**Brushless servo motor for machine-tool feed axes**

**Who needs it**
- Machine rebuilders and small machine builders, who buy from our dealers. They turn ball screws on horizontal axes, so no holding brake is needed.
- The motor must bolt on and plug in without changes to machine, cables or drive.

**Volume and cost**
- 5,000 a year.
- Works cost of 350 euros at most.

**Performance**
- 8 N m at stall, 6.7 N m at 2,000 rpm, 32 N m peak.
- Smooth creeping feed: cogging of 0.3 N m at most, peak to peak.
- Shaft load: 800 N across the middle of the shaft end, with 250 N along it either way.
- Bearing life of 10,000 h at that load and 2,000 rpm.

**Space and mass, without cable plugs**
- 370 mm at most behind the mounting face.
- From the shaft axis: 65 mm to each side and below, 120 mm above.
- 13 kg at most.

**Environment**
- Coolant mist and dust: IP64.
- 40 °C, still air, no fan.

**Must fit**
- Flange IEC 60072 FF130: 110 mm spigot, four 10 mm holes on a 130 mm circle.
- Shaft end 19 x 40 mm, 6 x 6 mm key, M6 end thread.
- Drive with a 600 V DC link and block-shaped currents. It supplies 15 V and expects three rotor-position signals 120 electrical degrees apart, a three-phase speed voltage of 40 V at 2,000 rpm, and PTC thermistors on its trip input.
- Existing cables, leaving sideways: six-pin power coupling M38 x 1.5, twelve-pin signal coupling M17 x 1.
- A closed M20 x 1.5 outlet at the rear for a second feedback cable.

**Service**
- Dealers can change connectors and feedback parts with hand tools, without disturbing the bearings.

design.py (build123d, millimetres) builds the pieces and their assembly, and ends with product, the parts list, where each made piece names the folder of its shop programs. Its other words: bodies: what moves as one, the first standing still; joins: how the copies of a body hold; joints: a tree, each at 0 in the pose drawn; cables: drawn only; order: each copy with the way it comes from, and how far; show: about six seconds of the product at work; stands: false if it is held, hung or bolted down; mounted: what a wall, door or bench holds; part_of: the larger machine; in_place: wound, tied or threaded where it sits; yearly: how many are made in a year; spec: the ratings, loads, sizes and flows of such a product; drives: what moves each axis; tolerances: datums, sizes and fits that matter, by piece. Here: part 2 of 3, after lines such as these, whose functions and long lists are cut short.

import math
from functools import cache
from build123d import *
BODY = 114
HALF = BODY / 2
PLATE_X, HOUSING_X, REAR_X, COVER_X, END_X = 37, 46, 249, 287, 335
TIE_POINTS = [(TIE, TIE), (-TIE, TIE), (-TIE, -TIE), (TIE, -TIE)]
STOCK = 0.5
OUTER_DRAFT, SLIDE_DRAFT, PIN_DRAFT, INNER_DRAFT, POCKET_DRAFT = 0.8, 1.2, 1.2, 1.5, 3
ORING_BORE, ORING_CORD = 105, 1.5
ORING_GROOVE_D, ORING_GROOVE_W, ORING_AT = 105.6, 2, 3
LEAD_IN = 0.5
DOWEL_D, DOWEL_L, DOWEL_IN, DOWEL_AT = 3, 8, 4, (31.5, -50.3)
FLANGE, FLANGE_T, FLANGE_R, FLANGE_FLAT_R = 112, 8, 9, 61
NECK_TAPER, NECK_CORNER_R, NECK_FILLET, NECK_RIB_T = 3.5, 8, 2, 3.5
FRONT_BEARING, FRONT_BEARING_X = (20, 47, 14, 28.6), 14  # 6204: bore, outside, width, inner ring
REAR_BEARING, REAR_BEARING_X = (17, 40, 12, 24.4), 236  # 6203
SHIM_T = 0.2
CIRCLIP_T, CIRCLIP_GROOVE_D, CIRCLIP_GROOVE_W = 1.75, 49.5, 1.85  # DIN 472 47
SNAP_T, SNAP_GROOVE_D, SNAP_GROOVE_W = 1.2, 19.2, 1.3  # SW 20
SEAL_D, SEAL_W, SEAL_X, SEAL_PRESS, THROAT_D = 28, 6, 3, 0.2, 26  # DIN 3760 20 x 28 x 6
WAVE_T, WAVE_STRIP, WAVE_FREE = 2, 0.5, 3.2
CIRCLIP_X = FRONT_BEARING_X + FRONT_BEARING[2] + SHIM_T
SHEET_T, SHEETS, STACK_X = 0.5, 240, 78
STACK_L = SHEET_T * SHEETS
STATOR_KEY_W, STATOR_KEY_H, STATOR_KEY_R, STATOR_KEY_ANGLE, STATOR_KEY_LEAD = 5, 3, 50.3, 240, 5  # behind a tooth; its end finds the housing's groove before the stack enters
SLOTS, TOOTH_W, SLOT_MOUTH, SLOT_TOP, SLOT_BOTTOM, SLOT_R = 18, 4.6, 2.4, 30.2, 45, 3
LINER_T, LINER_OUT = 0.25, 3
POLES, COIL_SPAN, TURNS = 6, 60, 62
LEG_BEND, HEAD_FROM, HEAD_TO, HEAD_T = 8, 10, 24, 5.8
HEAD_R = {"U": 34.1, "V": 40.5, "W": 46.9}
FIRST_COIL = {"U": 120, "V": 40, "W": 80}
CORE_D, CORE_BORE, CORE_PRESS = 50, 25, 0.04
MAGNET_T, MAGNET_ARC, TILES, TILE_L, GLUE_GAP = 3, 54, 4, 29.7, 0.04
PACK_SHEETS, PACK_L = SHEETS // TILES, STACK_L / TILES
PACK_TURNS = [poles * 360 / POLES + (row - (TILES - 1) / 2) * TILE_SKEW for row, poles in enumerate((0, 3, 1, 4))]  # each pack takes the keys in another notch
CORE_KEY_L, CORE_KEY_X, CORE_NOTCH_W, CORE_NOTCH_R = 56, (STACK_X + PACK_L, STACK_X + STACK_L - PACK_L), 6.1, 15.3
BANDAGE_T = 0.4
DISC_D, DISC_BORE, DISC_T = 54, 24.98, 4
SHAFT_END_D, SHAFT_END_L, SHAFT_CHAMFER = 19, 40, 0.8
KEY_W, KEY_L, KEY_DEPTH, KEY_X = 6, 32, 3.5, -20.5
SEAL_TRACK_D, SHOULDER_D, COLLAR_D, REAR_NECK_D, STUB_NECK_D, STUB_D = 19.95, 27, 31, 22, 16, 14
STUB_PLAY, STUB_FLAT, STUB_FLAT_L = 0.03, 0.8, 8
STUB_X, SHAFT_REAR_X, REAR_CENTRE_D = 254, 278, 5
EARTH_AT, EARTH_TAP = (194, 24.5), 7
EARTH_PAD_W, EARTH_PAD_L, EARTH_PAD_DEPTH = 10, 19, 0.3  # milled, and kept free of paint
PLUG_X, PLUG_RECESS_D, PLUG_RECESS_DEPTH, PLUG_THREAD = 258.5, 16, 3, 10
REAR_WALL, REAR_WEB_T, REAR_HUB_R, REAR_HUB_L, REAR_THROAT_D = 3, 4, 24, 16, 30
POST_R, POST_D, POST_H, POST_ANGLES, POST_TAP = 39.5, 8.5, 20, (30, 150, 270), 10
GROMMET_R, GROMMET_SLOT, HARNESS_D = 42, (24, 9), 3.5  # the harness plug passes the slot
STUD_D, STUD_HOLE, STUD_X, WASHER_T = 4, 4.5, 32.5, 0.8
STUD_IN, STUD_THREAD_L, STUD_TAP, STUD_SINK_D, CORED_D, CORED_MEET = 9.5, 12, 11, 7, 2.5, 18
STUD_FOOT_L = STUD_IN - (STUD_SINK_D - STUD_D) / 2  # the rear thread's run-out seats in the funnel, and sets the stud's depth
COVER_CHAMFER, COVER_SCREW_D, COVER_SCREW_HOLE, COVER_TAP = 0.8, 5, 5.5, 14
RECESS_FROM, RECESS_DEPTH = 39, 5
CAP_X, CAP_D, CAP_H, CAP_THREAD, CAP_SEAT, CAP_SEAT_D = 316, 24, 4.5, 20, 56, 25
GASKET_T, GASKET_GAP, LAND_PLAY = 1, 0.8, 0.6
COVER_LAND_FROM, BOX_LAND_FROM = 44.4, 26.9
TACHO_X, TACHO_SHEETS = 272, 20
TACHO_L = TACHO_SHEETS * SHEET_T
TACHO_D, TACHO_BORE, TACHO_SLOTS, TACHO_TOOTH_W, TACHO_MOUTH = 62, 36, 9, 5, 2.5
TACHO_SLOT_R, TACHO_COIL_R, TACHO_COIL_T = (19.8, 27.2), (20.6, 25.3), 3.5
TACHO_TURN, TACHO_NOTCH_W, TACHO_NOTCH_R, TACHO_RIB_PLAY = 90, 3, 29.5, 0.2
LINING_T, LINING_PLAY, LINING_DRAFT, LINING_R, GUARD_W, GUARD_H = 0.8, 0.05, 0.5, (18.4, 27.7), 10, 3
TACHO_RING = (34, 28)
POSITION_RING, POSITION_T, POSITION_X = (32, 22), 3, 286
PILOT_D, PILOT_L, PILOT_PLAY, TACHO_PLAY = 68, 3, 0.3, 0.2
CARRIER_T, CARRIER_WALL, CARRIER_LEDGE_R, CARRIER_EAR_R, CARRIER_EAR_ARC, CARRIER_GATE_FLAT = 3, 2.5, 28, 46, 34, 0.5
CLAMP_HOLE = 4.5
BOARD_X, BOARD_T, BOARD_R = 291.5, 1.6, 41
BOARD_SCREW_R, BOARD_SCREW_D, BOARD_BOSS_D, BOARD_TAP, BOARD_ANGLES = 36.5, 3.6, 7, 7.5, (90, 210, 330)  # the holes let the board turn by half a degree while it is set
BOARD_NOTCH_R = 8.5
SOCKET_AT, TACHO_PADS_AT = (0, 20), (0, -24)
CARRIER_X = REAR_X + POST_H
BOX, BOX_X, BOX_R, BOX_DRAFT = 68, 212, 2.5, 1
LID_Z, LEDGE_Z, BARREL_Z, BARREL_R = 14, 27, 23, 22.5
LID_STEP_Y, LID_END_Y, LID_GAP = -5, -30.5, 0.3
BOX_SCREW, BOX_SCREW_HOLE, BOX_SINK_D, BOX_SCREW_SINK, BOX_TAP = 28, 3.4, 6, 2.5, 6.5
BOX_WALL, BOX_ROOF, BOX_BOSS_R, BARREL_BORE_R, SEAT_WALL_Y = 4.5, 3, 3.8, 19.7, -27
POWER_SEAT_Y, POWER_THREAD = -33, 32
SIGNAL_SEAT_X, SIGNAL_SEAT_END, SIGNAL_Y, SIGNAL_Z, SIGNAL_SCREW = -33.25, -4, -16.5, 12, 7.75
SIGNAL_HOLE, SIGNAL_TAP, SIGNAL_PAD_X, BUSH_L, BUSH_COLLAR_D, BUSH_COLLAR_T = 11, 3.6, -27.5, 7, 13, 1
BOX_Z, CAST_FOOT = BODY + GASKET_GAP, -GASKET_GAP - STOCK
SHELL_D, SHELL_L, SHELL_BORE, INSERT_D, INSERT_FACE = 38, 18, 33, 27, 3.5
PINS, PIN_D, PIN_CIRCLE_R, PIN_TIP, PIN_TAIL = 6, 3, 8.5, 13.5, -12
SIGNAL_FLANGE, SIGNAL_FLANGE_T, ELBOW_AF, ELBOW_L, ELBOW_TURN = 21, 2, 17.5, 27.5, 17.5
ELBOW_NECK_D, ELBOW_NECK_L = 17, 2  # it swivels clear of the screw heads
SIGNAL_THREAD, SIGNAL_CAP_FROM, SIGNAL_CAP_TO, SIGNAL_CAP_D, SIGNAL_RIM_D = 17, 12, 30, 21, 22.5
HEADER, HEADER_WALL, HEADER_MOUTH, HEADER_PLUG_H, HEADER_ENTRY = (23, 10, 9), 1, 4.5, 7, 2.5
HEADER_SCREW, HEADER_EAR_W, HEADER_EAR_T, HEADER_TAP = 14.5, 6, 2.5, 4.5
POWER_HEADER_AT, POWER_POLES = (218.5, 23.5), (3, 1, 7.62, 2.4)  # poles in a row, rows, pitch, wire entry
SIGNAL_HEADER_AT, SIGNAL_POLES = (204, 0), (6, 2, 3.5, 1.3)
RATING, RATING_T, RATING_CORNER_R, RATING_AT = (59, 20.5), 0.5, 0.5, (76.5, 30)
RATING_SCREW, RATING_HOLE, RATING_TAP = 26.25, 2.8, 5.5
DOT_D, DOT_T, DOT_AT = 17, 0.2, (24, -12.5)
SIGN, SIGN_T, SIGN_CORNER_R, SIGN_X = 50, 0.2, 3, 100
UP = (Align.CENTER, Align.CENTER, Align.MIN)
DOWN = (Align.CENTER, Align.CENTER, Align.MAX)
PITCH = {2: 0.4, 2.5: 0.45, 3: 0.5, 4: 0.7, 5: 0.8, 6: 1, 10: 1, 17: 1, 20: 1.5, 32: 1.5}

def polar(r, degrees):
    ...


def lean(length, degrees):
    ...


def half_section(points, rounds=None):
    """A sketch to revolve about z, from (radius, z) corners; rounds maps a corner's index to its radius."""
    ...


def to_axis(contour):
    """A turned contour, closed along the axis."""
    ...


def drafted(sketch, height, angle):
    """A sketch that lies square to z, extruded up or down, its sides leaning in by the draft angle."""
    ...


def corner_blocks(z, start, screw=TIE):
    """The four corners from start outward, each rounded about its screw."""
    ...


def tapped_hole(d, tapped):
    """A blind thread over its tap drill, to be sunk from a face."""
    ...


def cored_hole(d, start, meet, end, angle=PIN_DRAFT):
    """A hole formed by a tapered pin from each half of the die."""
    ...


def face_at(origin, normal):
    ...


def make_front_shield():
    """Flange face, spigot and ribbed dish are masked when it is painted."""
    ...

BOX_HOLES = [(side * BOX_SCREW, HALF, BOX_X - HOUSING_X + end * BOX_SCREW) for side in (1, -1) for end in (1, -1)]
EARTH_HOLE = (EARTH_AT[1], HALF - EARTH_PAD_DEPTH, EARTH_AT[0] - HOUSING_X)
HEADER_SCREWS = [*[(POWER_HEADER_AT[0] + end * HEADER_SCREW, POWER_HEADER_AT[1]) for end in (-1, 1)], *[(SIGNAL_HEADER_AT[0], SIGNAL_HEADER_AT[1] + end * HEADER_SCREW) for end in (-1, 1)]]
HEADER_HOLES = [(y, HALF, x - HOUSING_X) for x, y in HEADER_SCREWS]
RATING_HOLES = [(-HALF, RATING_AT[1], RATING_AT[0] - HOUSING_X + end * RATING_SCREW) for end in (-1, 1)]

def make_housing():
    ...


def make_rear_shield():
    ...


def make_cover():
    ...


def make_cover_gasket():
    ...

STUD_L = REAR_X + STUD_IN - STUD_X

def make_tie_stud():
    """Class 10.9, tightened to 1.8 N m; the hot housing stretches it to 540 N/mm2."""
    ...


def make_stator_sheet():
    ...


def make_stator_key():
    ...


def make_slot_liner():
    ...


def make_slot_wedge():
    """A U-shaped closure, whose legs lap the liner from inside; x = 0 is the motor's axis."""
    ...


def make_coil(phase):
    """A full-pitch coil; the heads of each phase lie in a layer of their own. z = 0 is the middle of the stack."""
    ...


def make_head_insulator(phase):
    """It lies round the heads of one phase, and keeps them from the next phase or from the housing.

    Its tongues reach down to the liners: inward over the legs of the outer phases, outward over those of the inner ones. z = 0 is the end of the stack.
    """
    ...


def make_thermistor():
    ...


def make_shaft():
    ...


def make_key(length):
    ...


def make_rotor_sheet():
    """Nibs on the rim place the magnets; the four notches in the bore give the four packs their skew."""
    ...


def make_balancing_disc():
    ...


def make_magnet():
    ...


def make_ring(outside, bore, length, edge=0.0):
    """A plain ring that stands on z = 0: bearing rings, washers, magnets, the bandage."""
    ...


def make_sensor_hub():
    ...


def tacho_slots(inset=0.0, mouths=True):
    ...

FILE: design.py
def tacho_notch():
    """It takes the carrier's rib, which ties the three phases to the Hall sensors."""
    with BuildSketch() as notch:
        with Locations((TACHO_NOTCH_R, 0)):
            RectangleRounded(TACHO_NOTCH_W, TACHO_NOTCH_W, 0.3, align=(Align.MIN, Align.CENTER))
    return notch.sketch


def make_tacho_sheet():
    with BuildPart() as sheet:
        with BuildSketch():
            Circle(TACHO_D / 2)
            Circle(TACHO_BORE / 2, mode=Mode.SUBTRACT)
            add(tacho_slots(), mode=Mode.SUBTRACT)
            add(tacho_notch(), mode=Mode.SUBTRACT)
        extrude(amount=SHEET_T)
    return sheet.part


def make_tacho_insulator():
    """It covers one end of the stack and lines the slots to their middle; z = 0 is the end of the stack."""
    depth = TACHO_L / 2 - LINING_PLAY
    with BuildPart() as insulator:
        with BuildSketch():
            Circle(LINING_R[1])
            Circle(LINING_R[0], mode=Mode.SUBTRACT)
            add(tacho_slots(LINING_T), mode=Mode.SUBTRACT)
        extrude(amount=LINING_T)
        add(drafted(tacho_slots(LINING_PLAY, False), -depth, LINING_DRAFT))
        add(drafted(tacho_slots(LINING_T), -depth, -LINING_DRAFT), mode=Mode.SUBTRACT)
        # A guard at each tooth's tip keeps the wire from the rotor
        with BuildSketch(Plane.XY.offset(LINING_T)):
            with PolarLocations(TACHO_COIL_R[0], TACHO_SLOTS):
                Rectangle(LINING_T, GUARD_W, align=(Align.MAX, Align.CENTER))
        extrude(amount=GUARD_H)
    return insulator.part


def make_tacho_coil():
    """230 turns of 0.2 mm wire round one insulated tooth."""
    wide, long = TACHO_TOOTH_W + 2 * LINING_T, TACHO_L + 2 * LINING_T
    with BuildPart() as coil:
        with BuildSketch(Plane.YZ.offset(TACHO_COIL_R[0])):
            RectangleRounded(wide + 2 * TACHO_COIL_T, long + 2 * TACHO_COIL_T, TACHO_COIL_T)
            Rectangle(wide, long, mode=Mode.SUBTRACT)
        extrude(amount=TACHO_COIL_R[1] - TACHO_COIL_R[0])
    return coil.part


BOSS_H = BOARD_X - CARRIER_X
BOARD_HOLES = [(*polar(BOARD_SCREW_R, a), BOSS_H) for a in BOARD_ANGLES]


@cache
def sensor_carrier_casting():
    top, seat_r, pilot_r = CARRIER_T + TACHO_L, (TACHO_D + TACHO_PLAY) / 2, (PILOT_D - PILOT_PLAY) / 2
    mouth_r, slope = seat_r + lean(TACHO_L, INNER_DRAFT), lean(CARRIER_T, POCKET_DRAFT)
    with BuildPart() as carrier:
        revolve(half_section([
            (pilot_r - CARRIER_WALL + slope, -PILOT_L), (pilot_r - LEAD_IN, -PILOT_L), (pilot_r - slope / 2, LEAD_IN - PILOT_L), (pilot_r, 0), (pilot_r - 0.25, top), (mouth_r + LEAD_IN, top),
            (mouth_r, top - LEAD_IN), (seat_r, CARRIER_T), (CARRIER_LEDGE_R + slope, CARRIER_T), (CARRIER_LEDGE_R, 0), (pilot_r - CARRIER_WALL, 0)], {10: 1}), Axis.Z)
        # Rib for the notch of the tachogenerator's stack
        with BuildSketch(Plane.XY.offset(CARRIER_T), mode=Mode.PRIVATE) as rib:
            with PolarLocations(TACHO_NOTCH_R + TACHO_RIB_PLAY, 1, TACHO_TURN):
                RectangleRounded(CARRIER_WALL + 1, TACHO_NOTCH_W - TACHO_RIB_PLAY, 0.6, align=(Align.MIN, Align.CENTER))
        add(drafted(rib.sketch, TACHO_L - 2 * LEAD_IN, INNER_DRAFT))
        # Ears with the screw holes that fix the sensor's angle
        with BuildSketch(mode=Mode.PRIVATE) as ears:
            for a in POST_ANGLES:
                Polygon((0, 0), polar(HALF, a - CARRIER_EAR_ARC / 2), polar(HALF, a + CARRIER_EAR_ARC / 2), align=None)
            Circle(CARRIER_EAR_R, mode=Mode.INTERSECT)
            Circle(pilot_r - 1, mode=Mode.SUBTRACT)
            fillet([v for v in ears.vertices() if math.hypot(v.X, v.Y) > CARRIER_EAR_R - 1], 3)
        add(drafted(ears.sketch, CARRIER_T, POCKET_DRAFT))
        with Locations(*[polar(POST_R, a) for a in POST_ANGLES]):
            Cone(CLAMP_HOLE / 2, CLAMP_HOLE / 2 + lean(CARRIER_T, POCKET_DRAFT), CARRIER_T, align=UP, mode=Mode.SUBTRACT)
        split(bisect_by=Plane.XZ.offset(CARRIER_EAR_R - CARRIER_GATE_FLAT), keep=Keep.BOTTOM)
        # Cored bosses for the Hall board
        with Locations(*[polar(BOARD_SCREW_R, a) for a in BOARD_ANGLES]):
            Cone(BOARD_BOSS_D / 2 + 0.4, BOARD_BOSS_D / 2 - 0.1, BOSS_H, align=UP)
            Cone(2, 2 - lean(BOSS_H / 2, INNER_DRAFT), BOSS_H / 2, align=UP, mode=Mode.SUBTRACT)
    return carrier.part


def make_sensor_carrier():
    """Aluminium, so that the clamp screws keep their force in the heat."""
    with BuildPart() as carrier:
        add(sensor_carrier_casting())
        with Locations(*BOARD_HOLES):
            add(tapped_hole(3, BOARD_TAP), mode=Mode.SUBTRACT)
    return carrier.part


def make_hall_board():
    with BuildPart() as board:
        with BuildSketch():
            Circle(BOARD_R)
            with Locations(*[polar(BOARD_R, a) for a in POST_ANGLES]):
                Circle(BOARD_NOTCH_R, mode=Mode.SUBTRACT)
            with Locations(*[polar(BOARD_SCREW_R, a) for a in BOARD_ANGLES]):
                Circle(BOARD_SCREW_D / 2, mode=Mode.SUBTRACT)
        extrude(amount=BOARD_T)
    return board.part


def make_board_socket():
    with BuildPart() as socket:
        Box(19.9, 4.5, 6, align=UP)
        with Locations((0, 0, 1.5)):
            Box(18.9, 3.5, 4.5, align=UP, mode=Mode.SUBTRACT)
        with Locations((0, -2, 3)):
            Box(13, 0.5, 3, align=UP, mode=Mode.SUBTRACT)
    return socket.part


def make_board_plug():
    with BuildPart() as plug:
        Box(18.9, 3.5, 4.5, align=UP)
        with Locations((0, -2, 2)):
            Box(12.6, 0.5, 2.5, align=UP)
        with Locations((0, 0, 4.5)):
            Box(19.8, 4.5, 2, align=UP)
    return plug.part


# ---------------------------------------------------------------- connector box

BOX_TOP, LID_PIN_Z = BARREL_Z + BARREL_R, (LID_Z + LEDGE_Z) / 2
PIN_POINTS = [polar(PIN_CIRCLE_R, (k + 0.5) * 360 / PINS) for k in range(PINS)]
CORNER_SCREWS = [(x, y) for y in (BOX_SCREW, -BOX_SCREW) for x in (-BOX_SCREW, BOX_SCREW)]
LID_SCREWS = [(-BOX_SCREW, 0), (BOX_SCREW, 0)]
SIGNAL_SCREWS = [(SIGNAL_Y + a * SIGNAL_SCREW, SIGNAL_Z + b * SIGNAL_SCREW) for a in (1, -1) for b in (1, -1)]
BARREL = Plane(origin=(0, 0, BARREL_Z), x_dir=(1, 0, 0), z_dir=(0, -1, 0))


@cache
def box_skin():
    """The outside that base and lid share: a square block with a barrel across it."""
    with BuildPart() as skin:
        with BuildSketch(Plane.XZ):
            with Locations((0, CAST_FOOT)):
                Rectangle(BODY, LEDGE_Z - CAST_FOOT, align=(Align.CENTER, Align.MIN))
            with Locations((0, BARREL_Z)):
                Circle(BARREL_R)
        extrude(amount=BOX, both=True)
        with BuildSketch(Plane.XY.offset(CAST_FOOT)):
            RectangleRounded(BOX, BOX, BOX_R)
        extrude(amount=BOX_TOP + 3, taper=BOX_DRAFT, mode=Mode.INTERSECT)
        fillet(skin.edges().filter_by(GeomType.ELLIPSE).filter_by_position(Axis.Z, LEDGE_Z + 1, BOX_TOP + 1).filter_by_position(Axis.Y, 0, BOX), 1)
    return skin.part


@cache
def lid_side(gap=0.0):
    """All that lies on the lid's side of the stepped joint."""
    step, end = LID_STEP_Y + gap, LID_END_Y + gap
    with BuildPart() as side:
        with BuildSketch(Plane.YZ):
            Polygon((BODY, LID_Z), (BODY, BODY), (end - lean(BODY - LEDGE_Z, 2), BODY), (end, LEDGE_Z + gap), (step, LEDGE_Z + gap), (step + lean(LEDGE_Z - LID_Z, 2), LID_Z), align=None)
        extrude(amount=BODY, both=True)
    return side.part


def box_room(z, seat_walls, boss_r=BOX_BOSS_R):
    """Plan of the room in base and lid, between the screw bosses; the base's walls are thicker behind the receptacles."""
    inner = BOX / 2 - BOX_WALL
    with BuildSketch(Plane.XY.offset(z)) as room:
        Rectangle(2 * inner, 2 * inner)
        with Locations(*CORNER_SCREWS, *LID_SCREWS):
            Circle(boss_r, mode=Mode.SUBTRACT)
        if seat_walls:
            with Locations((0, SEAT_WALL_Y)):
                Rectangle(2 * BOX_SCREW, 10, align=(Align.CENTER, Align.MAX), mode=Mode.SUBTRACT)
            with Locations((SIGNAL_PAD_X, 0)):
                Rectangle(10, BOX_SCREW, align=Align.MAX, mode=Mode.SUBTRACT)
        fillet(room.vertices(), 1.2)
    return room.sketch


def screw_way(foot, top, meet):
    """A cored screw hole up from foot; it ends in a counterbore if it reaches the ledge."""
    with BuildPart() as way:
        add(cored_hole(BOX_SCREW_HOLE, foot, meet, top, INNER_DRAFT))
        if top == LEDGE_Z:
            with Locations((0, 0, top)):
                Cone(BOX_SINK_D / 2, BOX_SINK_D / 2 + lean(BOX_SCREW_SINK, POCKET_DRAFT), BOX_SCREW_SINK, align=DOWN)
    return way.part


@cache
def base_holes():
    return [Pos(*p) * (screw_way(CAST_FOOT, LID_Z, LID_Z / 2) if p[1] > 0 else screw_way(CAST_FOOT, LEDGE_Z, LID_Z)) for p in CORNER_SCREWS]


@cache
def lid_holes():
    return [Pos(*p) * screw_way(LID_Z, LEDGE_Z, LID_PIN_Z) for p in CORNER_SCREWS[:2] + LID_SCREWS]


@cache
def base_block():
    with BuildPart() as block:
        add(box_skin())
        add(lid_side(), mode=Mode.SUBTRACT)
        with BuildSketch(BARREL.offset(-SEAT_WALL_Y)):
            Circle(BARREL_BORE_R - LID_GAP)
        extrude(amount=SEAT_WALL_Y - LID_END_Y + 1)
        with BuildSketch(Plane.YZ):
            Polygon((SEAT_WALL_Y, LEDGE_Z), (SEAT_WALL_Y, BOX_TOP), (SEAT_WALL_Y - lean(BOX_TOP - LEDGE_Z, INNER_DRAFT), BOX_TOP), align=None)
        extrude(amount=BARREL_R, both=True, mode=Mode.SUBTRACT)
    return block.part


@cache
def base_core():
    with BuildPart() as core:
        add(drafted(box_room(CAST_FOOT, True), LEDGE_Z - BOX_ROOF - CAST_FOOT, INNER_DRAFT))
        with BuildSketch(Plane.XY.offset(LEDGE_Z - BOX_ROOF)):
            with Locations((0, SEAT_WALL_Y + lean(LEDGE_Z - BOX_ROOF - CAST_FOOT, INNER_DRAFT))):
                Rectangle(2 * BARREL_BORE_R - 2, -SEAT_WALL_Y, align=(Align.CENTER, Align.MIN))
        extrude(amount=BOX_ROOF, taper=INNER_DRAFT)
    return core.part


@cache
def base_slide():
    with BuildPart() as slide:
        with BuildSketch(BARREL.offset(BOX / 2)):
            Circle((POWER_THREAD - PITCH[POWER_THREAD]) / 2 - STOCK)
        extrude(amount=-(BOX / 2 + SEAT_WALL_Y + 2), taper=INNER_DRAFT)
    return slide.part


@cache
def connector_base_casting():
    with BuildPart() as casting:
        add(base_block())
        add(base_core(), mode=Mode.SUBTRACT)
        add(base_slide(), mode=Mode.SUBTRACT)
        add(base_holes(), mode=Mode.SUBTRACT)
    return casting.part


def make_connector_base():
    with BuildPart() as base:
        add(connector_base_casting())
        # Gasket face, between the four lands
        split(bisect_by=Plane.XY.offset(-GASKET_GAP))
        Box(2 * BOX_LAND_FROM, 2 * BOX, GASKET_GAP, align=DOWN, mode=Mode.SUBTRACT)
        Box(2 * BOX, 2 * BOX_LAND_FROM, GASKET_GAP, align=DOWN, mode=Mode.SUBTRACT)
        # Seat of the power receptacle
        split(bisect_by=Plane.XZ.offset(-POWER_SEAT_Y), keep=Keep.BOTTOM)
        with Locations(BARREL.offset(-POWER_SEAT_Y)):
            Hole(POWER_THREAD / 2, SEAT_WALL_Y - POWER_SEAT_Y + 2)
        # Seat of the signal receptacle
        with Locations((SIGNAL_SEAT_X, SIGNAL_SEAT_END, CAST_FOOT)):
            Box(2, BOX, BOX_TOP, align=(Align.MAX, Align.MAX, Align.MIN), mode=Mode.SUBTRACT)
        with Locations(face_at((SIGNAL_SEAT_X, SIGNAL_Y, SIGNAL_Z), (-1, 0, 0))):
            CounterBoreHole(SIGNAL_HOLE / 2, BUSH_COLLAR_D / 2, BUSH_COLLAR_T, BUSH_L + 0.5)
        with Locations(*[face_at((SIGNAL_SEAT_X, *p), (-1, 0, 0)) for p in SIGNAL_SCREWS]):
            add(tapped_hole(2, SIGNAL_TAP), mode=Mode.SUBTRACT)
        with Locations(*[(*p, LID_Z) for p in LID_SCREWS]):
            add(tapped_hole(3, BOX_TAP), mode=Mode.SUBTRACT)
    return base.part


@cache
def lid_core():
    with BuildPart() as core:
        add(drafted(box_room(LID_Z, False), LEDGE_Z - BOX_ROOF - LID_Z, INNER_DRAFT))
        with BuildSketch(Plane.YZ):
            inner = BOX / 2 - BOX_WALL - lean(LEDGE_Z - BOX_ROOF - LID_Z, INNER_DRAFT)
            Polygon((-BOX / 2, BARREL_Z), (inner - 0.5, BARREL_Z), (inner - 0.5 - lean(BARREL_R, INNER_DRAFT), BOX_TOP), (-BOX / 2, BOX_TOP), align=None)
        with BuildPart(mode=Mode.PRIVATE) as vault:
            extrude(core.pending_faces[0], amount=BARREL_R, both=True)
            with Locations(BARREL):
                Cylinder(BARREL_BORE_R, 2 * BOX, mode=Mode.INTERSECT)
            fillet(vault.edges().filter_by(GeomType.ELLIPSE), 1.5)
        add(vault.part)
    return core.part


def make_connector_lid():
    # Liquid sealant closes its joint and fills the gap at the step
    with BuildPart() as lid:
        add(box_skin())
        add(lid_side(LID_GAP), mode=Mode.INTERSECT)
        add(lid_core(), mode=Mode.SUBTRACT)
        add(lid_holes(), mode=Mode.SUBTRACT)
    return lid.part


def make_base_gasket():
    with BuildPart() as gasket:
        with BuildSketch():
            with Locations((0, (BOX / 2 + POWER_SEAT_Y) / 2)):
                RectangleRounded(BOX, BOX / 2 - POWER_SEAT_Y, BOX_R)
            add(box_room(0, True, BOX_BOSS_R + 1), mode=Mode.SUBTRACT)
            add(corner_blocks(0, BOX_LAND_FROM - LAND_PLAY, BOX_SCREW), mode=Mode.SUBTRACT)
        extrude(amount=GASKET_T)
    return gasket.part


def make_power_shell():
    r, ridges = SHELL_D / 2, []
    for k in range(7):
        z = 3.5 + 1.5 * k
        ridges += [(r, z), (r - 0.8, z + 0.65), (r, z + 1.3)]
    with BuildPart() as shell:
        revolve(half_section([
            (INSERT_D / 2, -8), (POWER_THREAD / 2 - 0.8, -8), (POWER_THREAD / 2, -7.2), (POWER_THREAD / 2, 0), (r, 0), *ridges, (r - 0.6, 14.5), (r - 0.6, SHELL_L - 0.4), (r - 1, SHELL_L),
            (SHELL_BORE / 2 + 0.3, SHELL_L), (SHELL_BORE / 2, SHELL_L - 0.3), (SHELL_BORE / 2, INSERT_FACE - 2), (INSERT_D / 2, INSERT_FACE - 2)]), Axis.Z)
        # Coding rib and coding flat
        with BuildSketch(Plane.XY.offset(INSERT_FACE)):
            with PolarLocations(SHELL_BORE / 2 - 0.3, 1, -36):
                Rectangle(2, 2.5)
            with PolarLocations(SHELL_BORE / 2 - 0.4, 1, 72):
                Rectangle(1.6, 11)
        extrude(amount=SHELL_L - INSERT_FACE - 0.5)
    return shell.part


def make_power_insert():
    with BuildPart() as insert:
        revolve(to_axis([(INSERT_D / 2, -8), (INSERT_D / 2, INSERT_FACE - 2), (SHELL_BORE / 2, INSERT_FACE - 2), (SHELL_BORE / 2, INSERT_FACE)]), Axis.Z)
        with Locations(*PIN_POINTS):
            Hole(PIN_D / 2)
    return insert.part


def make_power_pin():
    with BuildPart() as pin:
        revolve(half_section([(0, PIN_TAIL), (PIN_D / 2, PIN_TAIL), (PIN_D / 2, INSERT_FACE), (PIN_D / 2 + 0.5, INSERT_FACE), (PIN_D / 2 + 0.5, INSERT_FACE + 1), (PIN_D / 2, INSERT_FACE + 1),
                              (PIN_D / 2, PIN_TIP), (0, PIN_TIP)], {6: 1.2}), Axis.Z)
    return pin.part


def make_lead_bush():
    """z = 0 is the seat; the signal flange shuts its collar in."""
    r, collar = SIGNAL_HOLE / 2 - 0.1, BUSH_COLLAR_D / 2 - 0.1
    with BuildPart() as bush:
        revolve(half_section([(r - 0.9, 0), (collar, 0), (collar, -BUSH_COLLAR_T), (r, -BUSH_COLLAR_T), (r, -BUSH_L), (r - 0.9, -BUSH_L)], {0: 0.5, 5: 0.5}), Axis.Z)
    return bush.part


def make_signal_flange():
    """z = 0 is the seat; the elbow turns on the tube."""
    with BuildPart() as flange:
        with BuildSketch():
            RectangleRounded(SIGNAL_FLANGE, SIGNAL_FLANGE, 2.5)
            with GridLocations(2 * SIGNAL_SCREW, 2 * SIGNAL_SCREW, 2, 2):
                Circle(1.1, mode=Mode.SUBTRACT)
        extrude(amount=SIGNAL_FLANGE_T)
        Cylinder(7, SIGNAL_FLANGE_T + 7, align=UP)
        Hole(SIGNAL_HOLE / 2)
    return flange.part


OUTLET = Plane(origin=(0, 0, ELBOW_TURN), x_dir=(0, 0, -1), z_dir=(1, 0, 0))


def make_signal_elbow():
    with BuildPart() as elbow:
        with BuildSketch(Plane.XY.offset(SIGNAL_FLANGE_T + ELBOW_NECK_L)) as octagon:
            RegularPolygon(ELBOW_AF / 2, 8, major_radius=False, rotation=22.5)
            fillet(octagon.vertices(), 2)
        extrude(amount=ELBOW_L - SIGNAL_FLANGE_T - ELBOW_NECK_L)
        fillet(elbow.edges().group_by(Axis.Z)[-1], 1)
        with Locations((0, 0, SIGNAL_FLANGE_T)):
            Cylinder(ELBOW_NECK_D / 2, ELBOW_NECK_L, align=UP)
        with Locations(OUTLET):
            Cylinder(SIGNAL_THREAD / 2, SIGNAL_CAP_TO - 2.5, align=UP)
        with Locations(OUTLET.offset(ELBOW_AF / 2 - 2)):
            Cylinder(SIGNAL_THREAD / 2 + 1, SIGNAL_CAP_FROM + 2 - ELBOW_AF / 2, align=UP)
        with Locations(OUTLET):
            Cylinder(6.75, SIGNAL_CAP_TO, align=UP, mode=Mode.SUBTRACT)
        Cylinder(7, ELBOW_L - 3, align=UP, mode=Mode.SUBTRACT)
    return elbow.part


def make_signal_insert():
    with BuildPart() as insert:
        Cylinder(6.75, 8, align=UP)
        with BuildSketch(Plane.XY.offset(8)):
            with PolarLocations(4.8, 9):
                Circle(0.5)
            with PolarLocations(1.8, 3):
                Circle(0.5)
        extrude(amount=6)
    return insert.part


def make_signal_cap():
    length = SIGNAL_CAP_TO - SIGNAL_CAP_FROM
    with BuildPart() as cap:
        revolve(half_section([(SIGNAL_THREAD / 2, 0), (SIGNAL_CAP_D / 2, 0), (SIGNAL_CAP_D / 2, length - 3), (SIGNAL_RIM_D / 2, length - 3), (SIGNAL_RIM_D / 2, length), (0, length),
                              (0, length - 2), (SIGNAL_THREAD / 2, length - 2)], {1: 1, 4: 0.8}), Axis.Z)
    return cap.part


def header_mouth(z):
    """Plan of a plug's nose; the groove on one side codes it."""
    with BuildSketch(Plane.XY.offset(z)) as mouth:
        Rectangle(HEADER[0] - 2 * HEADER_WALL, HEADER[1] - 2 * HEADER_WALL)
        with Locations((HEADER[0] / 4, HEADER[1] / 2 - HEADER_WALL)):
            Rectangle(2, 2, mode=Mode.SUBTRACT)
    return mouth.sketch


def wire_entries(poles, z):
    """Push-in terminals, on the side toward -y."""
    count, rows, pitch, d = poles
    with BuildSketch(Plane.XZ.offset(HEADER[1] / 2)) as entries:
        with Locations((0, z)):
            with GridLocations(pitch, d + 0.5, count, rows):
                Circle(d / 2)
    return entries.sketch


def make_header(poles):
    with BuildPart() as header:
        with BuildSketch():
            SlotCenterToCenter(2 * HEADER_SCREW, HEADER_EAR_W)
            with GridLocations(2 * HEADER_SCREW, 0, 2, 1):
                Circle(1.4, mode=Mode.SUBTRACT)
        extrude(amount=HEADER_EAR_T)
        Box(*HEADER, align=UP)
        extrude(header_mouth(HEADER[2]), amount=-HEADER_MOUTH, mode=Mode.SUBTRACT)
        extrude(wire_entries(poles, HEADER_ENTRY), amount=-3, mode=Mode.SUBTRACT)
    return header.part


def make_header_plug(poles):
    """z = 0 is the top of its header."""
    with BuildPart() as plug:
        extrude(header_mouth(0), amount=-HEADER_MOUTH)
        chamfer(plug.edges().group_by(Axis.Z)[0], 0.4)
        Box(*HEADER[:2], HEADER_PLUG_H, align=UP)
        extrude(wire_entries(poles, HEADER_PLUG_H / 2), amount=-3, mode=Mode.SUBTRACT)
    return plug.part


def make_top_cap():
    with BuildPart() as cap:
        revolve(half_section([(0, CAP_H), (CAP_D / 2 - 5, CAP_H), (CAP_D / 2, CAP_H - 0.7), (CAP_D / 2, 0), (CAP_THREAD / 2, 0), (CAP_THREAD / 2, -6), (CAP_THREAD / 2 - 2, -6),
                              (CAP_THREAD / 2 - 2, 0), (0, 0)], {2: 0.8}), Axis.Z)
        with Locations((0, 0, CAP_H)):
            Box(1.2, 9, 1.2, align=DOWN, mode=Mode.SUBTRACT)
    return cap.part


def make_rating_plate():
    with BuildPart() as plate:
        with BuildSketch():
            RectangleRounded(*RATING, RATING_CORNER_R)
            with GridLocations(2 * RATING_SCREW, 0, 2, 1):
                Circle(RATING_HOLE / 2, mode=Mode.SUBTRACT)
        extrude(amount=RATING_T)
    return plate.part


def make_dot():
    with BuildPart() as dot:
        Cylinder(DOT_D / 2, DOT_T, align=UP)
    return dot.part


def make_hot_sign():
    with BuildPart() as sign:
        with BuildSketch() as triangle:
            RegularPolygon(SIGN / math.sqrt(3), 3, rotation=90)
            fillet(triangle.vertices(), SIGN_CORNER_R)
        extrude(amount=SIGN_T)
    return sign.part


# ---------------------------------------------------------------- standard parts


def make_screw(d, length, head_d, head_h, drive):
    with BuildPart() as screw:
        tip, crown = 0.12 * d, 0.1 * d if drive == "hex" else 0.5 * head_h
        revolve(half_section([(0, head_h), (head_d / 2, head_h), (head_d / 2, 0), (d / 2, 0), (d / 2, tip - length), (d / 2 - tip, -length), (0, -length)], {1: crown}), Axis.Z)
        with BuildSketch(Plane.XY.offset(head_h)):
            if drive == "hex":
                RegularPolygon(0.375 * d, 6, major_radius=False)
            elif drive == "cross":
                Rectangle(d, 0.22 * d)
                Rectangle(0.22 * d, d)
            else:
                Rectangle(head_d + 1, 0.13 * head_d)
        extrude(amount=-0.55 * head_h, mode=Mode.SUBTRACT)
    return screw.part


def ball_track(bearing, play=0.0):
    """The room that the balls sweep."""
    bore, outside, width, _ = bearing
    return Pos(0, 0, width / 2) * Torus((bore + outside) / 4, 0.12 * (outside - bore) + play, mode=Mode.PRIVATE)


def make_inner_ring(bearing):
    bore, _, width, shoulder = bearing
    with BuildPart() as ring:
        add(make_ring(shoulder, bore, width, 0.3))
        add(ball_track(bearing, 0.02), mode=Mode.SUBTRACT)
    return ring.part


def make_outer_ring(bearing):
    _, outside, width, shoulder = bearing
    with BuildPart() as ring:
        add(make_ring(outside, shoulder + 0.4, width, 0.3))
        add(ball_track(bearing))
    return ring.part


def make_set_screw():
    with BuildPart() as screw:
        Cylinder(2, 6, align=DOWN)
        chamfer(screw.edges().group_by(Axis.Z)[0], 0.48)
        with BuildSketch():
            RegularPolygon(1, 6, major_radius=False)
        extrude(amount=-2.3, mode=Mode.SUBTRACT)
    return screw.part


def make_nut():
    with BuildPart() as nut:
        with BuildSketch():
            RegularPolygon(3.5, 6, major_radius=False)
            Circle(STUD_D / 2, mode=Mode.SUBTRACT)
        extrude(amount=3.2)
        revolve(to_axis([(3.45, 0), (4.1, 0.4), (4.1, 2.8), (3.45, 3.2)]), Axis.Z, mode=Mode.INTERSECT)
    return nut.part


def make_dowel(d, length):
    with BuildPart() as dowel:
        Cylinder(d / 2, length, align=UP)
        chamfer(dowel.edges().filter_by(GeomType.CIRCLE), 0.1 * d)
    return dowel.part


def make_oring():
    with BuildPart() as ring:
        Torus((ORING_BORE + ORING_CORD) / 2, ORING_CORD / 2)
    return ring.part


def make_shaft_seal():
    r, lip = (SEAL_D + SEAL_PRESS) / 2, SEAL_TRACK_D / 2 - 0.15
    with BuildPart() as seal:
        revolve(half_section([(lip + 0.6, 0), (r, 0), (r, SEAL_W - 0.4), (r - 0.4, SEAL_W), (r - 1.2, SEAL_W), (r - 1.2, 1.5), (lip + 1.5, 1.5), (lip + 1.5, SEAL_W - 1), (lip + 0.7, SEAL_W - 1),
                              (lip, SEAL_W - 2), (lip + 0.6, 2)]), Axis.Z)
    return seal.part


def make_circlip():
    with BuildPart() as clip:
        with BuildSketch():
            Circle(CIRCLIP_GROOVE_D / 2)
            with Locations((0, 0.9)):
                Circle(CIRCLIP_GROOVE_D / 2 - 3.5, mode=Mode.SUBTRACT)
            with Locations(polar(20.8, 72), polar(20.8, 108)):
                Circle(2.6)
                Circle(1.25, mode=Mode.SUBTRACT)
            Polygon((0, 0), polar(HALF, 79), polar(HALF, 101), align=None, mode=Mode.SUBTRACT)
        extrude(amount=CIRCLIP_T)
    return clip.part


def make_snap_ring():
    with BuildPart() as ring:
        with BuildSketch():
            Circle(SNAP_GROOVE_D / 2 + 2)
            Circle(SNAP_GROOVE_D / 2, mode=Mode.SUBTRACT)
            Rectangle(3, HALF, align=(Align.CENTER, Align.MIN), mode=Mode.SUBTRACT)
        extrude(amount=SNAP_T)
    return ring.part


def make_wave_washer():
    """Three waves, drawn as fitted: squeezed from its free height, it presses with 85 N."""
    strip, outside, bore = WAVE_STRIP, REAR_BEARING[1] / 2 - 0.3, REAR_BEARING[1] / 2 - 3.5
    low, high = 0, WAVE_T - strip
    with BuildPart() as washer:
        for k in range(3):
            stations = [(-10, low), (10, low), (30, (low + high) / 2), (50, high), (70, high), (90, (low + high) / 2), (110, low)]
            for a, z in stations:
                with BuildSketch(Plane.XZ.rotated((0, 0, 120 * k + a))):
                    with Locations((bore, z)):
                        Rectangle(outside - bore, strip, align=Align.MIN)
            loft(ruled=True)
    return washer.part


def make_grommet():
    """Slit, to go round the finished harness."""
    with BuildPart() as grommet:
        for z, thick, lip in ((-1.5, 1.5, 0.5), (0, REAR_WEB_T, 0), (REAR_WEB_T, 1.5, 1.2)):
            with BuildSketch(Plane.XY.offset(z)):
                SlotOverall(*(size + 2 * lip for size in GROMMET_SLOT))
            extrude(amount=thick)
        chamfer(grommet.edges().group_by(Axis.Z)[0], 0.9)
        Hole(HARNESS_D / 2)
        Box(0.2, GROMMET_SLOT[1], 4 * REAR_WEB_T, align=(Align.CENTER, Align.MAX, Align.CENTER), mode=Mode.SUBTRACT)
    return grommet.part


EYE_T, EYE_L, EARTH_WASHER_T = 0.8, 13, 0.5


def make_earth_lug():
    with BuildPart() as lug:
        with BuildSketch():
            Circle(4)
            Rectangle(EYE_L, 3.4, align=(Align.MIN, Align.CENTER))
            Circle(2.15, mode=Mode.SUBTRACT)
        extrude(amount=EYE_T)
        with BuildSketch(Plane.YZ.offset(EYE_L)):
            with Locations((0, 1.7)):
                Circle(1.6)
        extrude(amount=-6)
    return lug.part


# ---------------------------------------------------------------- places


def coaxial(x, turn=0, at=(0, 0)):
    """A piece's z along the shaft, its origin x behind the flange face."""
    return Location((x, 0, HALF)) * Plane.YZ.location * Rot(0, 0, turn) * Pos(*at)


def point(x, r, degrees):
    y, z = polar(r, degrees)
    return [x, y, HALF + z]


FLIP = Rot(180, 0, 0)
ON_BOX = Location((BOX_X, 0, BOX_Z))
POWER = ON_BOX * BARREL.offset(-POWER_SEAT_Y).location
SIGNAL = ON_BOX * Plane(origin=(SIGNAL_SEAT_X, SIGNAL_Y, SIGNAL_Z), x_dir=(0, -1, 0), z_dir=(-1, 0, 0)).location
SIDE = Plane(origin=(0, 0, HALF), x_dir=(1, 0, 0), z_dir=(0, -1, 0)).location
NECK_TOP = Location((FLANGE_T, 0, HALF + FLANGE / 2), (0, NECK_TAPER, 0))
SLOT_ANGLES = [(k + 0.5) * 360 / SLOTS for k in range(SLOTS)]
COIL_ANGLES = {phase: [first + 120 * k for k in range(3)] for phase, first in FIRST_COIL.items()}
STACK_MID_X, HEAD_X = STACK_X + STACK_L / 2, STACK_X + STACK_L + HEAD_TO
INSULATOR_PLACES = {phase: [coaxial(STACK_X, turn) * FLIP, coaxial(STACK_X + STACK_L, turn)] for phase, turn in (("U", FIRST_COIL["U"]), ("V", FIRST_COIL["W"]), ("W", 0))}
TACHO_ANGLES = [TACHO_TURN + k * 360 / TACHO_SLOTS for k in range(TACHO_SLOTS)]
TILE_PLACES = [(row, turn + pole * 360 / POLES) for row, turn in enumerate(PACK_TURNS) for pole in range(POLES)]
SENSED_COILS = {"U": 1, "V": 2, "W": 2}
THERMISTORS = [(HEAD_R[phase], COIL_ANGLES[phase][k - 1]) for phase, k in SENSED_COILS.items()]
POWER_HEADER, SIGNAL_HEADER = Location((*POWER_HEADER_AT, BODY)), Location((*SIGNAL_HEADER_AT, BODY), (0, 0, 90))
EARTH_Z = BODY - EARTH_PAD_DEPTH
SOCKET_X = BOARD_X + BOARD_T

if __name__ == "__main__":
    stud, nut, washer, dowel, oring, disc = make_tie_stud(), make_nut(), make_ring(9, 4.3, WASHER_T), make_dowel(DOWEL_D, DOWEL_L), make_oring(), make_balancing_disc()
    stator_sheet, rotor_sheet, tacho_sheet = make_stator_sheet(), make_rotor_sheet(), make_tacho_sheet()
    liner, wedge, magnet, tacho_coil, power_pin = make_slot_liner(), make_slot_wedge(), make_magnet(), make_tacho_coil(), make_power_pin()
    coil, insulator = ({phase: make(phase) for phase in HEAD_R} for make in (make_coil, make_head_insulator))
    cover_screw, clamp_screw = make_screw(COVER_SCREW_D, 55, 8.5, 5, "hex"), make_screw(4, 12, 7, 4, "hex")
    box_screw, lid_screw, signal_screw = make_screw(3, 30, 5.6, 2.4, "cross"), make_screw(3, 16, 5.6, 2.4, "cross"), make_screw(2, 5, 4, 1.6, "cross")
    board_screw, plate_screw = make_screw(3, 8, 5.6, 2.4, "cross"), make_screw(2.5, 5, 5, 1.5, "slot")
    header_screw, core_key, thermistor, tacho_insulator = make_screw(2.5, 6, 5, 2.1, "cross"), make_key(CORE_KEY_L), make_thermistor(), make_tacho_insulator()

    assembly = Compound(children=[
        coaxial(HOUSING_X) * make_housing(),  # Housing-1
        coaxial(0) * make_front_shield(),  # Front shield-1
        coaxial(REAR_X) * make_rear_shield(),  # Rear shield-1
        coaxial(COVER_X - (GASKET_T - GASKET_GAP) / 2) * make_cover_gasket(),  # Cover gasket-1
        coaxial(COVER_X) * make_cover(),  # Cover-1
        *[coaxial(STUD_X, at=p) * stud for p in TIE_POINTS],  # Tie stud
        *[coaxial(PLATE_X, at=p) * FLIP * washer for p in TIE_POINTS],  # Tie washer
        *[coaxial(PLATE_X - WASHER_T, at=p) * FLIP * nut for p in TIE_POINTS],  # Tie nut
        *[coaxial(x, at=DOWEL_AT) * dowel for x in (HOUSING_X - DOWEL_IN, REAR_X + DOWEL_IN - DOWEL_L)],  # Dowel
        *[coaxial(x) * oring for x in (HOUSING_X + ORING_AT, REAR_X - ORING_AT)],  # O-ring
        *[coaxial(END_X - RECESS_DEPTH, at=p) * cover_screw for p in TIE_POINTS],  # Cover screw
        Location((CAP_X, 0, HALF + CAP_SEAT)) * make_top_cap(),  # Top cap-1
        SIDE * Location((PLUG_X, 0, HALF - PLUG_RECESS_DEPTH), (0, 0, 45)) * make_screw(PLUG_THREAD, 6, 14, 2.8, "slot"),  # Side plug-1
        SIDE * Pos(*RATING_AT, HALF) * make_rating_plate(),  # Rating plate-1
        *[SIDE * Pos(RATING_AT[0] + end * RATING_SCREW, RATING_AT[1], HALF + RATING_T) * plate_screw for end in (-1, 1)],  # Plate screw
        NECK_TOP * Pos(DOT_AT[0] - FLANGE_T, DOT_AT[1]) * make_dot(),  # Dot-1
        Location((SIGN_X, 0, BODY)) * make_hot_sign(),  # Hot sign-1
        *[coaxial(STACK_X + k * SHEET_T) * stator_sheet for k in range(SHEETS)],  # Stator sheet
        coaxial(STACK_X + STATOR_KEY_LEAD, STATOR_KEY_ANGLE, (STATOR_KEY_R, 0)) * make_stator_key(),  # Stator key-1
        *[coaxial(STACK_X, a) * liner for a in SLOT_ANGLES],  # Slot liner
        *[coaxial(STACK_X - LINER_OUT, a) * wedge for a in SLOT_ANGLES],  # Slot wedge
        *[coaxial(STACK_MID_X, a) * coil["U"] for a in COIL_ANGLES["U"]],  # Stator coil U
        *[coaxial(STACK_MID_X, a) * coil["V"] for a in COIL_ANGLES["V"]],  # Stator coil V
        *[coaxial(STACK_MID_X, a) * coil["W"] for a in COIL_ANGLES["W"]],  # Stator coil W
        *[place * insulator["U"] for place in INSULATOR_PLACES["U"]],  # Head insulator U
        *[place * insulator["V"] for place in INSULATOR_PLACES["V"]],  # Head insulator V
        *[place * insulator["W"] for place in INSULATOR_PLACES["W"]],  # Head insulator W
        *[coaxial(HEAD_X, a, (r, 0)) * thermistor for r, a in THERMISTORS],  # Thermistor
        coaxial(0) * make_shaft(),  # Shaft-1
        Location((KEY_X, 0, HALF + SHAFT_END_D / 2 - KEY_DEPTH)) * make_key(KEY_L),  # Key-1
        *[Location((x, 0, HALF + CORE_BORE / 2 - KEY_DEPTH)) * core_key for x in CORE_KEY_X],  # Core key
        *[coaxial(STACK_X + k * SHEET_T, PACK_TURNS[k // PACK_SHEETS]) * rotor_sheet for k in range(SHEETS)],  # Rotor sheet
        *[coaxial(x) * disc for x in (STACK_X - DISC_T, STACK_X + STACK_L)],  # Balancing disc
        *[coaxial(STACK_X + (row + 0.5) * PACK_L - TILE_L / 2, a) * magnet for row, a in TILE_PLACES],  # Rotor magnet
        coaxial(STACK_X) * make_ring(CORE_D + 2 * (MAGNET_T + BANDAGE_T), CORE_D + 2 * MAGNET_T, STACK_L),  # Bandage-1
        coaxial(FRONT_BEARING_X) * make_inner_ring(FRONT_BEARING),  # Front bearing inner ring-1
        coaxial(FRONT_BEARING_X) * make_outer_ring(FRONT_BEARING),  # Front bearing outer ring-1
        coaxial(REAR_BEARING_X) * make_inner_ring(REAR_BEARING),  # Rear bearing inner ring-1
        coaxial(REAR_BEARING_X) * make_outer_ring(REAR_BEARING),  # Rear bearing outer ring-1
        coaxial(CIRCLIP_X - SHIM_T) * make_ring(FRONT_BEARING[1] - 0.1, 37, SHIM_T),  # Shim-1
        coaxial(CIRCLIP_X) * make_circlip(),  # Circlip-1
        coaxial(FRONT_BEARING_X - SNAP_T) * make_snap_ring(),  # Snap ring-1
        coaxial(SEAL_X) * make_shaft_seal(),  # Shaft seal-1
        coaxial(REAR_BEARING_X + REAR_BEARING[2]) * make_wave_washer(),  # Wave washer-1
        coaxial(STUB_X) * make_sensor_hub(),  # Sensor hub-1
        SIDE * Pos(PLUG_X, 0, STUB_D / 2 - STUB_FLAT + 6) * make_set_screw(),  # Set screw-1
        coaxial(TACHO_X) * make_ring(*TACHO_RING, TACHO_L),  # Tacho magnet-1
        coaxial(POSITION_X) * make_ring(*POSITION_RING, POSITION_T),  # Position magnet-1
        coaxial(CARRIER_X) * make_sensor_carrier(),  # Sensor carrier-1
        *[coaxial(TACHO_X + k * SHEET_T, TACHO_TURN) * tacho_sheet for k in range(TACHO_SHEETS)],  # Tacho sheet
        *[place * tacho_insulator for place in (coaxial(TACHO_X, TACHO_TURN) * FLIP, coaxial(TACHO_X + TACHO_L, TACHO_TURN))],  # Tacho insulator
        *[coaxial(TACHO_X + TACHO_L / 2, a) * tacho_coil for a in TACHO_ANGLES],  # Tacho coil
        *[coaxial(CARRIER_X + CARRIER_T, a, (POST_R, 0)) * washer for a in POST_ANGLES],  # Clamp washer
        *[coaxial(CARRIER_X + CARRIER_T + WASHER_T, a, (POST_R, 0)) * clamp_screw for a in POST_ANGLES],  # Clamp screw
        coaxial(BOARD_X) * make_hall_board(),  # Hall board-1
        *[coaxial(SOCKET_X, a, (BOARD_SCREW_R, 0)) * board_screw for a in BOARD_ANGLES],  # Board screw
        coaxial(SOCKET_X, at=SOCKET_AT) * make_board_socket(),  # Board socket-1
        coaxial(SOCKET_X + 1.5, at=SOCKET_AT) * make_board_plug(),  # Harness plug-1
        coaxial(REAR_X, at=(0, GROMMET_R)) * make_grommet(),  # Grommet-1
        Location((BOX_X, 0, BODY - (GASKET_T - GASKET_GAP) / 2)) * make_base_gasket(),  # Base gasket-1
        ON_BOX * make_connector_base(),  # Connector base-1
        ON_BOX * make_connector_lid(),  # Connector lid-1
        *[ON_BOX * Pos(*p, LEDGE_Z - BOX_SCREW_SINK) * box_screw for p in CORNER_SCREWS],  # Box screw
        *[ON_BOX * Pos(*p, LEDGE_Z - BOX_SCREW_SINK) * lid_screw for p in LID_SCREWS],  # Lid screw
        Location((*EARTH_AT, EARTH_Z), (0, 0, -90)) * make_earth_lug(),  # Earth lug-1
        Location((*EARTH_AT, EARTH_Z + EYE_T)) * washer,  # Lug washer-1
        Location((*EARTH_AT, EARTH_Z + EYE_T + WASHER_T)) * make_ring(9, 4.3, EARTH_WASHER_T),  # Earth washer-1
        Location((*EARTH_AT, EARTH_Z + EYE_T + WASHER_T + EARTH_WASHER_T)) * make_screw(4, 8, 8, 3.1, "cross"),  # Earth screw-1
        POWER_HEADER * make_header(POWER_POLES),  # Power header-1
        POWER_HEADER * Pos(0, 0, HEADER[2]) * make_header_plug(POWER_POLES),  # Power plug-1
        SIGNAL_HEADER * make_header(SIGNAL_POLES),  # Signal header-1
        SIGNAL_HEADER * Pos(0, 0, HEADER[2]) * make_header_plug(SIGNAL_POLES),  # Signal plug-1
        *[Location((*p, BODY + HEADER_EAR_T)) * header_screw for p in HEADER_SCREWS],  # Header screw
        POWER * make_power_shell(),  # Power shell-1
        POWER * make_power_insert(),  # Power insert-1
        *[POWER * Pos(*p) * power_pin for p in PIN_POINTS],  # Power pin
        SIGNAL * make_lead_bush(),  # Lead bush-1
        SIGNAL * make_signal_flange(),  # Signal flange-1
        *[SIGNAL * Pos(a * SIGNAL_SCREW, b * SIGNAL_SCREW, SIGNAL_FLANGE_T) * signal_screw for a in (1, -1) for b in (1, -1)],  # Signal screw
        SIGNAL * make_signal_elbow(),  # Signal elbow-1
        SIGNAL * OUTLET.offset(SIGNAL_CAP_FROM - 1).location * make_signal_insert(),  # Signal insert-1
        SIGNAL * OUTLET.offset(SIGNAL_CAP_FROM).location * make_signal_cap(),  # Signal cap-1
    ])


# ---------------------------------------------------------------- the product

PAINT, PAPER = "#4b4f53 paint", "#efe6c4 plastic"
CASTING, SHEET_STEEL = "aluminium A380", "electrical steel M400-50A"


def copies(name, count):
    return [f"{name}-{k + 1}" for k in range(count)]


def made(folder, material, finish, **more):
    return {"folder": folder, "material": material, "finish": finish, **more}


def bought(name, material, finish, grams, **more):
    return {"bought": name, "material": material, "finish": finish, "grams": grams, **more}


def thread(d, start, way, length, male=False):
    return {"male": male, "d": d, "pitch": PITCH[d], "from": list(start), "to": [s + w * length for s, w in zip(start, way)]}


def put(names, way, travel):
    return {"put": [names] if isinstance(names, str) else names, "from": way, "travel": travel}


def radial(degrees):
    return [0, *polar(1, degrees)]


FRONT, REAR, TOP, NEAR = [-1, 0, 0], [1, 0, 0], [0, 0, 1], [0, -1, 0]
STATOR_SHEETS, ROTOR_SHEETS, TACHO_SHEET_COPIES = copies("Stator sheet", SHEETS), copies("Rotor sheet", SHEETS), copies("Tacho sheet", TACHO_SHEETS)
MAGNETS, LINERS, WEDGES = copies("Rotor magnet", TILES * POLES), copies("Slot liner", SLOTS), copies("Slot wedge", SLOTS)
COILS = {f"Stator coil {phase}-{k + 1}": a for phase, angles in COIL_ANGLES.items() for k, a in enumerate(angles)}
COIL_SLOTS = [(name, SLOT_ANGLES.index((a + side * COIL_SPAN / 2) % 360)) for name, a in COILS.items() for side in (-1, 1)]
PHASE_WEDGES = {phase: [WEDGES[slot] for name, slot in COIL_SLOTS if name.startswith(f"Stator coil {phase}")] for phase in HEAD_R}
PACKS = [ROTOR_SHEETS[k:k + PACK_SHEETS] for k in range(0, SHEETS, PACK_SHEETS)]
TACHO_COILS, POWER_PINS = copies("Tacho coil", TACHO_SLOTS), copies("Power pin", len(PIN_POINTS))
POWER_RECEPTACLE = "power receptacle with seal, 6 pins, earth pin bonded to the shell, 630 V 36 A, coupling M38x1.5"
SIGNAL_RECEPTACLE = "angled signal receptacle, 12 pins, coupling M17x1"
COIL_WIRE = f"enamelled copper winding wire 0.9 mm, class F, {TURNS} turns"


def cable(d, finish, *way):
    return {"d": d, "finish": finish, "through": [["frame", list(at), list(heading)] for at, heading in way]}


def round_arc(x, r, start, end):
    """Points on an arc about the shaft."""
    count, way = math.ceil(abs(end - start) / 40), math.copysign(90, end - start)
    return [(point(x, r, a), radial(a + way)) for a in (start + (end - start) * k / count for k in range(count + 1))]


def pin_tail(k):
    return (POWER * Pos(*PIN_POINTS[k], PIN_TAIL)).position, NEAR


def to_signal_insert():
    """The way through the bush and round the elbow."""
    z, seat = BOX_Z + SIGNAL_Z, BOX_X + SIGNAL_SEAT_X
    return [((seat + 12, SIGNAL_Y, z), FRONT), ((seat - ELBOW_TURN + 11, SIGNAL_Y, z), FRONT), ((seat - ELBOW_TURN, SIGNAL_Y - SIGNAL_CAP_FROM + 1, z), NEAR)]


RISER_X, PLUG_TOP_X, HARNESS_R = HEAD_X + 7.5, SOCKET_X + 8, 45
HEAD_END, FAR = COIL_SPAN / 2 + 5, [0, 1, 0]
HEADER_Z, PLUG_Z = BODY + HEADER_ENTRY, BODY + HEADER[2] + HEADER_PLUG_H / 2
POWER_FACE_Y, SIGNAL_FACE_X = POWER_HEADER_AT[1] - HEADER[1] / 2, SIGNAL_HEADER_AT[0] + HEADER[1] / 2
# Colour, angle on the head, y in the window, x of the pole, pin of the receptacle
PHASES = {phase: (colour, angle, y, POWER_HEADER_AT[0] + pole * POWER_POLES[2], pin)
          for phase, colour, angle, y, pole, pin in (("U", "brown rubber", 99, -2, -1, 2), ("W", "grey rubber", 85, 2, 0, 1), ("V", "black rubber", 62, 6, 1, 0))}
PHASE_LEADS = [cable(2, colour, (point(HEAD_X, HEAD_R[phase], angle), REAR), ((RISER_X, y, BODY - 6), TOP), (((RISER_X + x) / 2, y + 4, HEADER_Z + 1), (-1, 0.5, 0)), ((x, POWER_FACE_Y, HEADER_Z), FAR))
               for phase, (colour, angle, y, x, _) in PHASES.items()]
POWER_PIGTAILS = [cable(2, colour, ((x, POWER_FACE_Y, PLUG_Z), NEAR), ((x, 0, pin_tail(pin)[0].Z - 1), (0, -1, 0.5)), pin_tail(pin)) for colour, _, _, x, pin in PHASES.values()]
COIL_LINKS = [cable(1.2, "copper", *round_arc(HEAD_X - 11, HEAD_R[phase], a + HEAD_END, a + 120 - HEAD_END)) for phase, angles in COIL_ANGLES.items() for a in angles[:2]]
STAR_LINKS = [cable(1.2, "copper", (point(HEAD_X, HEAD_R[phase], start), REAR), (point(HEAD_X + 6, 42, (start + 320) / 2), radial((start + 320) / 2 + math.copysign(90, 320 - start))), (point(HEAD_X, HEAD_R["W"], 325), FRONT))
              for phase, start in (("U", 350), ("V", 290))]
EARTH_LEAD = cable(2, "#9acd32 rubber", ((EARTH_AT[0], EARTH_AT[1] - EYE_L, EARTH_Z + 1.7), NEAR), ((EARTH_AT[0], 1, BODY + 12), (0, -0.3, 1)), ((EARTH_AT[0] + 5, -8, BODY + 20), (0.7, -1, 0.1)), pin_tail(3))
HARNESS = cable(HARNESS_D, "grey rubber", (point(PLUG_TOP_X, SOCKET_AT[1], 90), REAR), (point(PLUG_TOP_X + 12.5, (SOCKET_AT[1] + HARNESS_R) / 2, 90), TOP), (point(PLUG_TOP_X, HARNESS_R, 90), FRONT),
                (point(BOARD_X - 10, HARNESS_R, 90), FRONT), (point(REAR_X + 8, GROMMET_R, 90), FRONT), (point(REAR_X - 2, GROMMET_R, 90), FRONT),
                ((RISER_X + 2, -6, BODY - 5), (-1, -0.3, 1)), ((SIGNAL_FACE_X + 6, -4, HEADER_Z), FRONT), ((SIGNAL_FACE_X, -4, HEADER_Z), FRONT))
SIGNAL_PIGTAIL = cable(HARNESS_D, "grey rubber", ((SIGNAL_FACE_X, 4, PLUG_Z), REAR), ((SIGNAL_FACE_X + 11, -7, PLUG_Z), NEAR), ((SIGNAL_FACE_X, -18, PLUG_Z), FRONT), *to_signal_insert())


def bead(k, side):
    """Where a lead leaves a thermistor."""
    r, a = THERMISTORS[k]
    return point(HEAD_X, r, a + side)


def to_signal_header(k):
    return [((RISER_X - 4, -10 - 1.5 * k, BODY - 5), TOP), ((SIGNAL_FACE_X + 8, -9 - 1.5 * k, HEADER_Z + 1), FRONT), ((SIGNAL_FACE_X, -2.5 * SIGNAL_POLES[2], HEADER_Z + 0.9 - 1.8 * k), FRONT)]


THERMISTOR_LEADS = [
    cable(1, "blue rubber", (bead(0, -1), REAR), *to_signal_header(0)),
    *[cable(1, "blue rubber", (bead(k, 1), REAR), (point(HEAD_X + 5, (r + r_next) / 2, (a + a_next) / 2), radial((a + a_next) / 2 + 90)), (bead(k + 1, -1), FRONT))
      for k, ((r, a), (r_next, a_next)) in enumerate(zip(THERMISTORS, THERMISTORS[1:]))],
    cable(1, "blue rubber", (bead(2, 1), REAR), *round_arc(HEAD_X + 7, HEAD_R["V"] + 3, THERMISTORS[2][1] - 12, 125), *to_signal_header(1))]
TACHO_HEAD = LINING_T + TACHO_COIL_T
TACHO_PADS = [(TACHO_PADS_AT[0] + (k - 1.5) * 3.6, TACHO_PADS_AT[1]) for k in range(4)]
TACHO_LEADS = [cable(0.6, "copper", (point(TACHO_X + TACHO_L + TACHO_HEAD, 24, a), REAR), (point(BOARD_X - 3, 24, (a + 270) / 2), radial((a + 270) / 2 + math.copysign(80, 270 - a))), ((BOARD_X, y, HALF + z), REAR))
               for a, (y, z) in zip(TACHO_ANGLES[2:6], TACHO_PADS)]
TACHO_LINKS = [cable(0.5, "copper", *round_arc(TACHO_X - TACHO_HEAD - 0.25, 21.5 + 1.5 * (k % 3), TACHO_ANGLES[k], TACHO_ANGLES[k] + 120)) for k in range(3, TACHO_SLOTS)]
TACHO_STAR = [cable(0.5, "copper", *round_arc(TACHO_X + TACHO_L + TACHO_HEAD + 0.25, 22, TACHO_ANGLES[k], TACHO_ANGLES[k + 1])) for k in range(2)]

product = {
    "name": "AC servo motor",
    "yearly": 5000,
    "pieces": {
        "Housing": made("housing", "aluminium 6063-T6", PAINT, threads=[
            *[thread(3, p, (0, -1, 0), BOX_TAP) for p in BOX_HOLES], thread(4, EARTH_HOLE, (0, -1, 0), EARTH_TAP), *[thread(2.5, p, (1, 0, 0), RATING_TAP) for p in RATING_HOLES],
            *[thread(2.5, p, (0, -1, 0), HEADER_TAP) for p in HEADER_HOLES]]),
        "Front shield": made("front_shield", CASTING, PAINT),
        "Rear shield": made("rear_shield", CASTING, PAINT, threads=[thread(STUD_D, (*p, 0), (0, 0, 1), STUD_TAP) for p in TIE_POINTS]),
        "Cover": made("cover", CASTING, PAINT),
        "Cover gasket": made("cover_gasket", "rubber NBR", "black rubber"),
        "Tie stud": made("tie_stud", "bolt steel 23MnB4", "blackened steel", threads=[
            thread(STUD_D, (0, 0, 0), (0, 0, 1), STUD_THREAD_L, True), thread(STUD_D, (0, 0, STUD_L), (0, 0, -1), STUD_FOOT_L, True)]),
        "Connector base": made("connector_base", CASTING, PAINT),
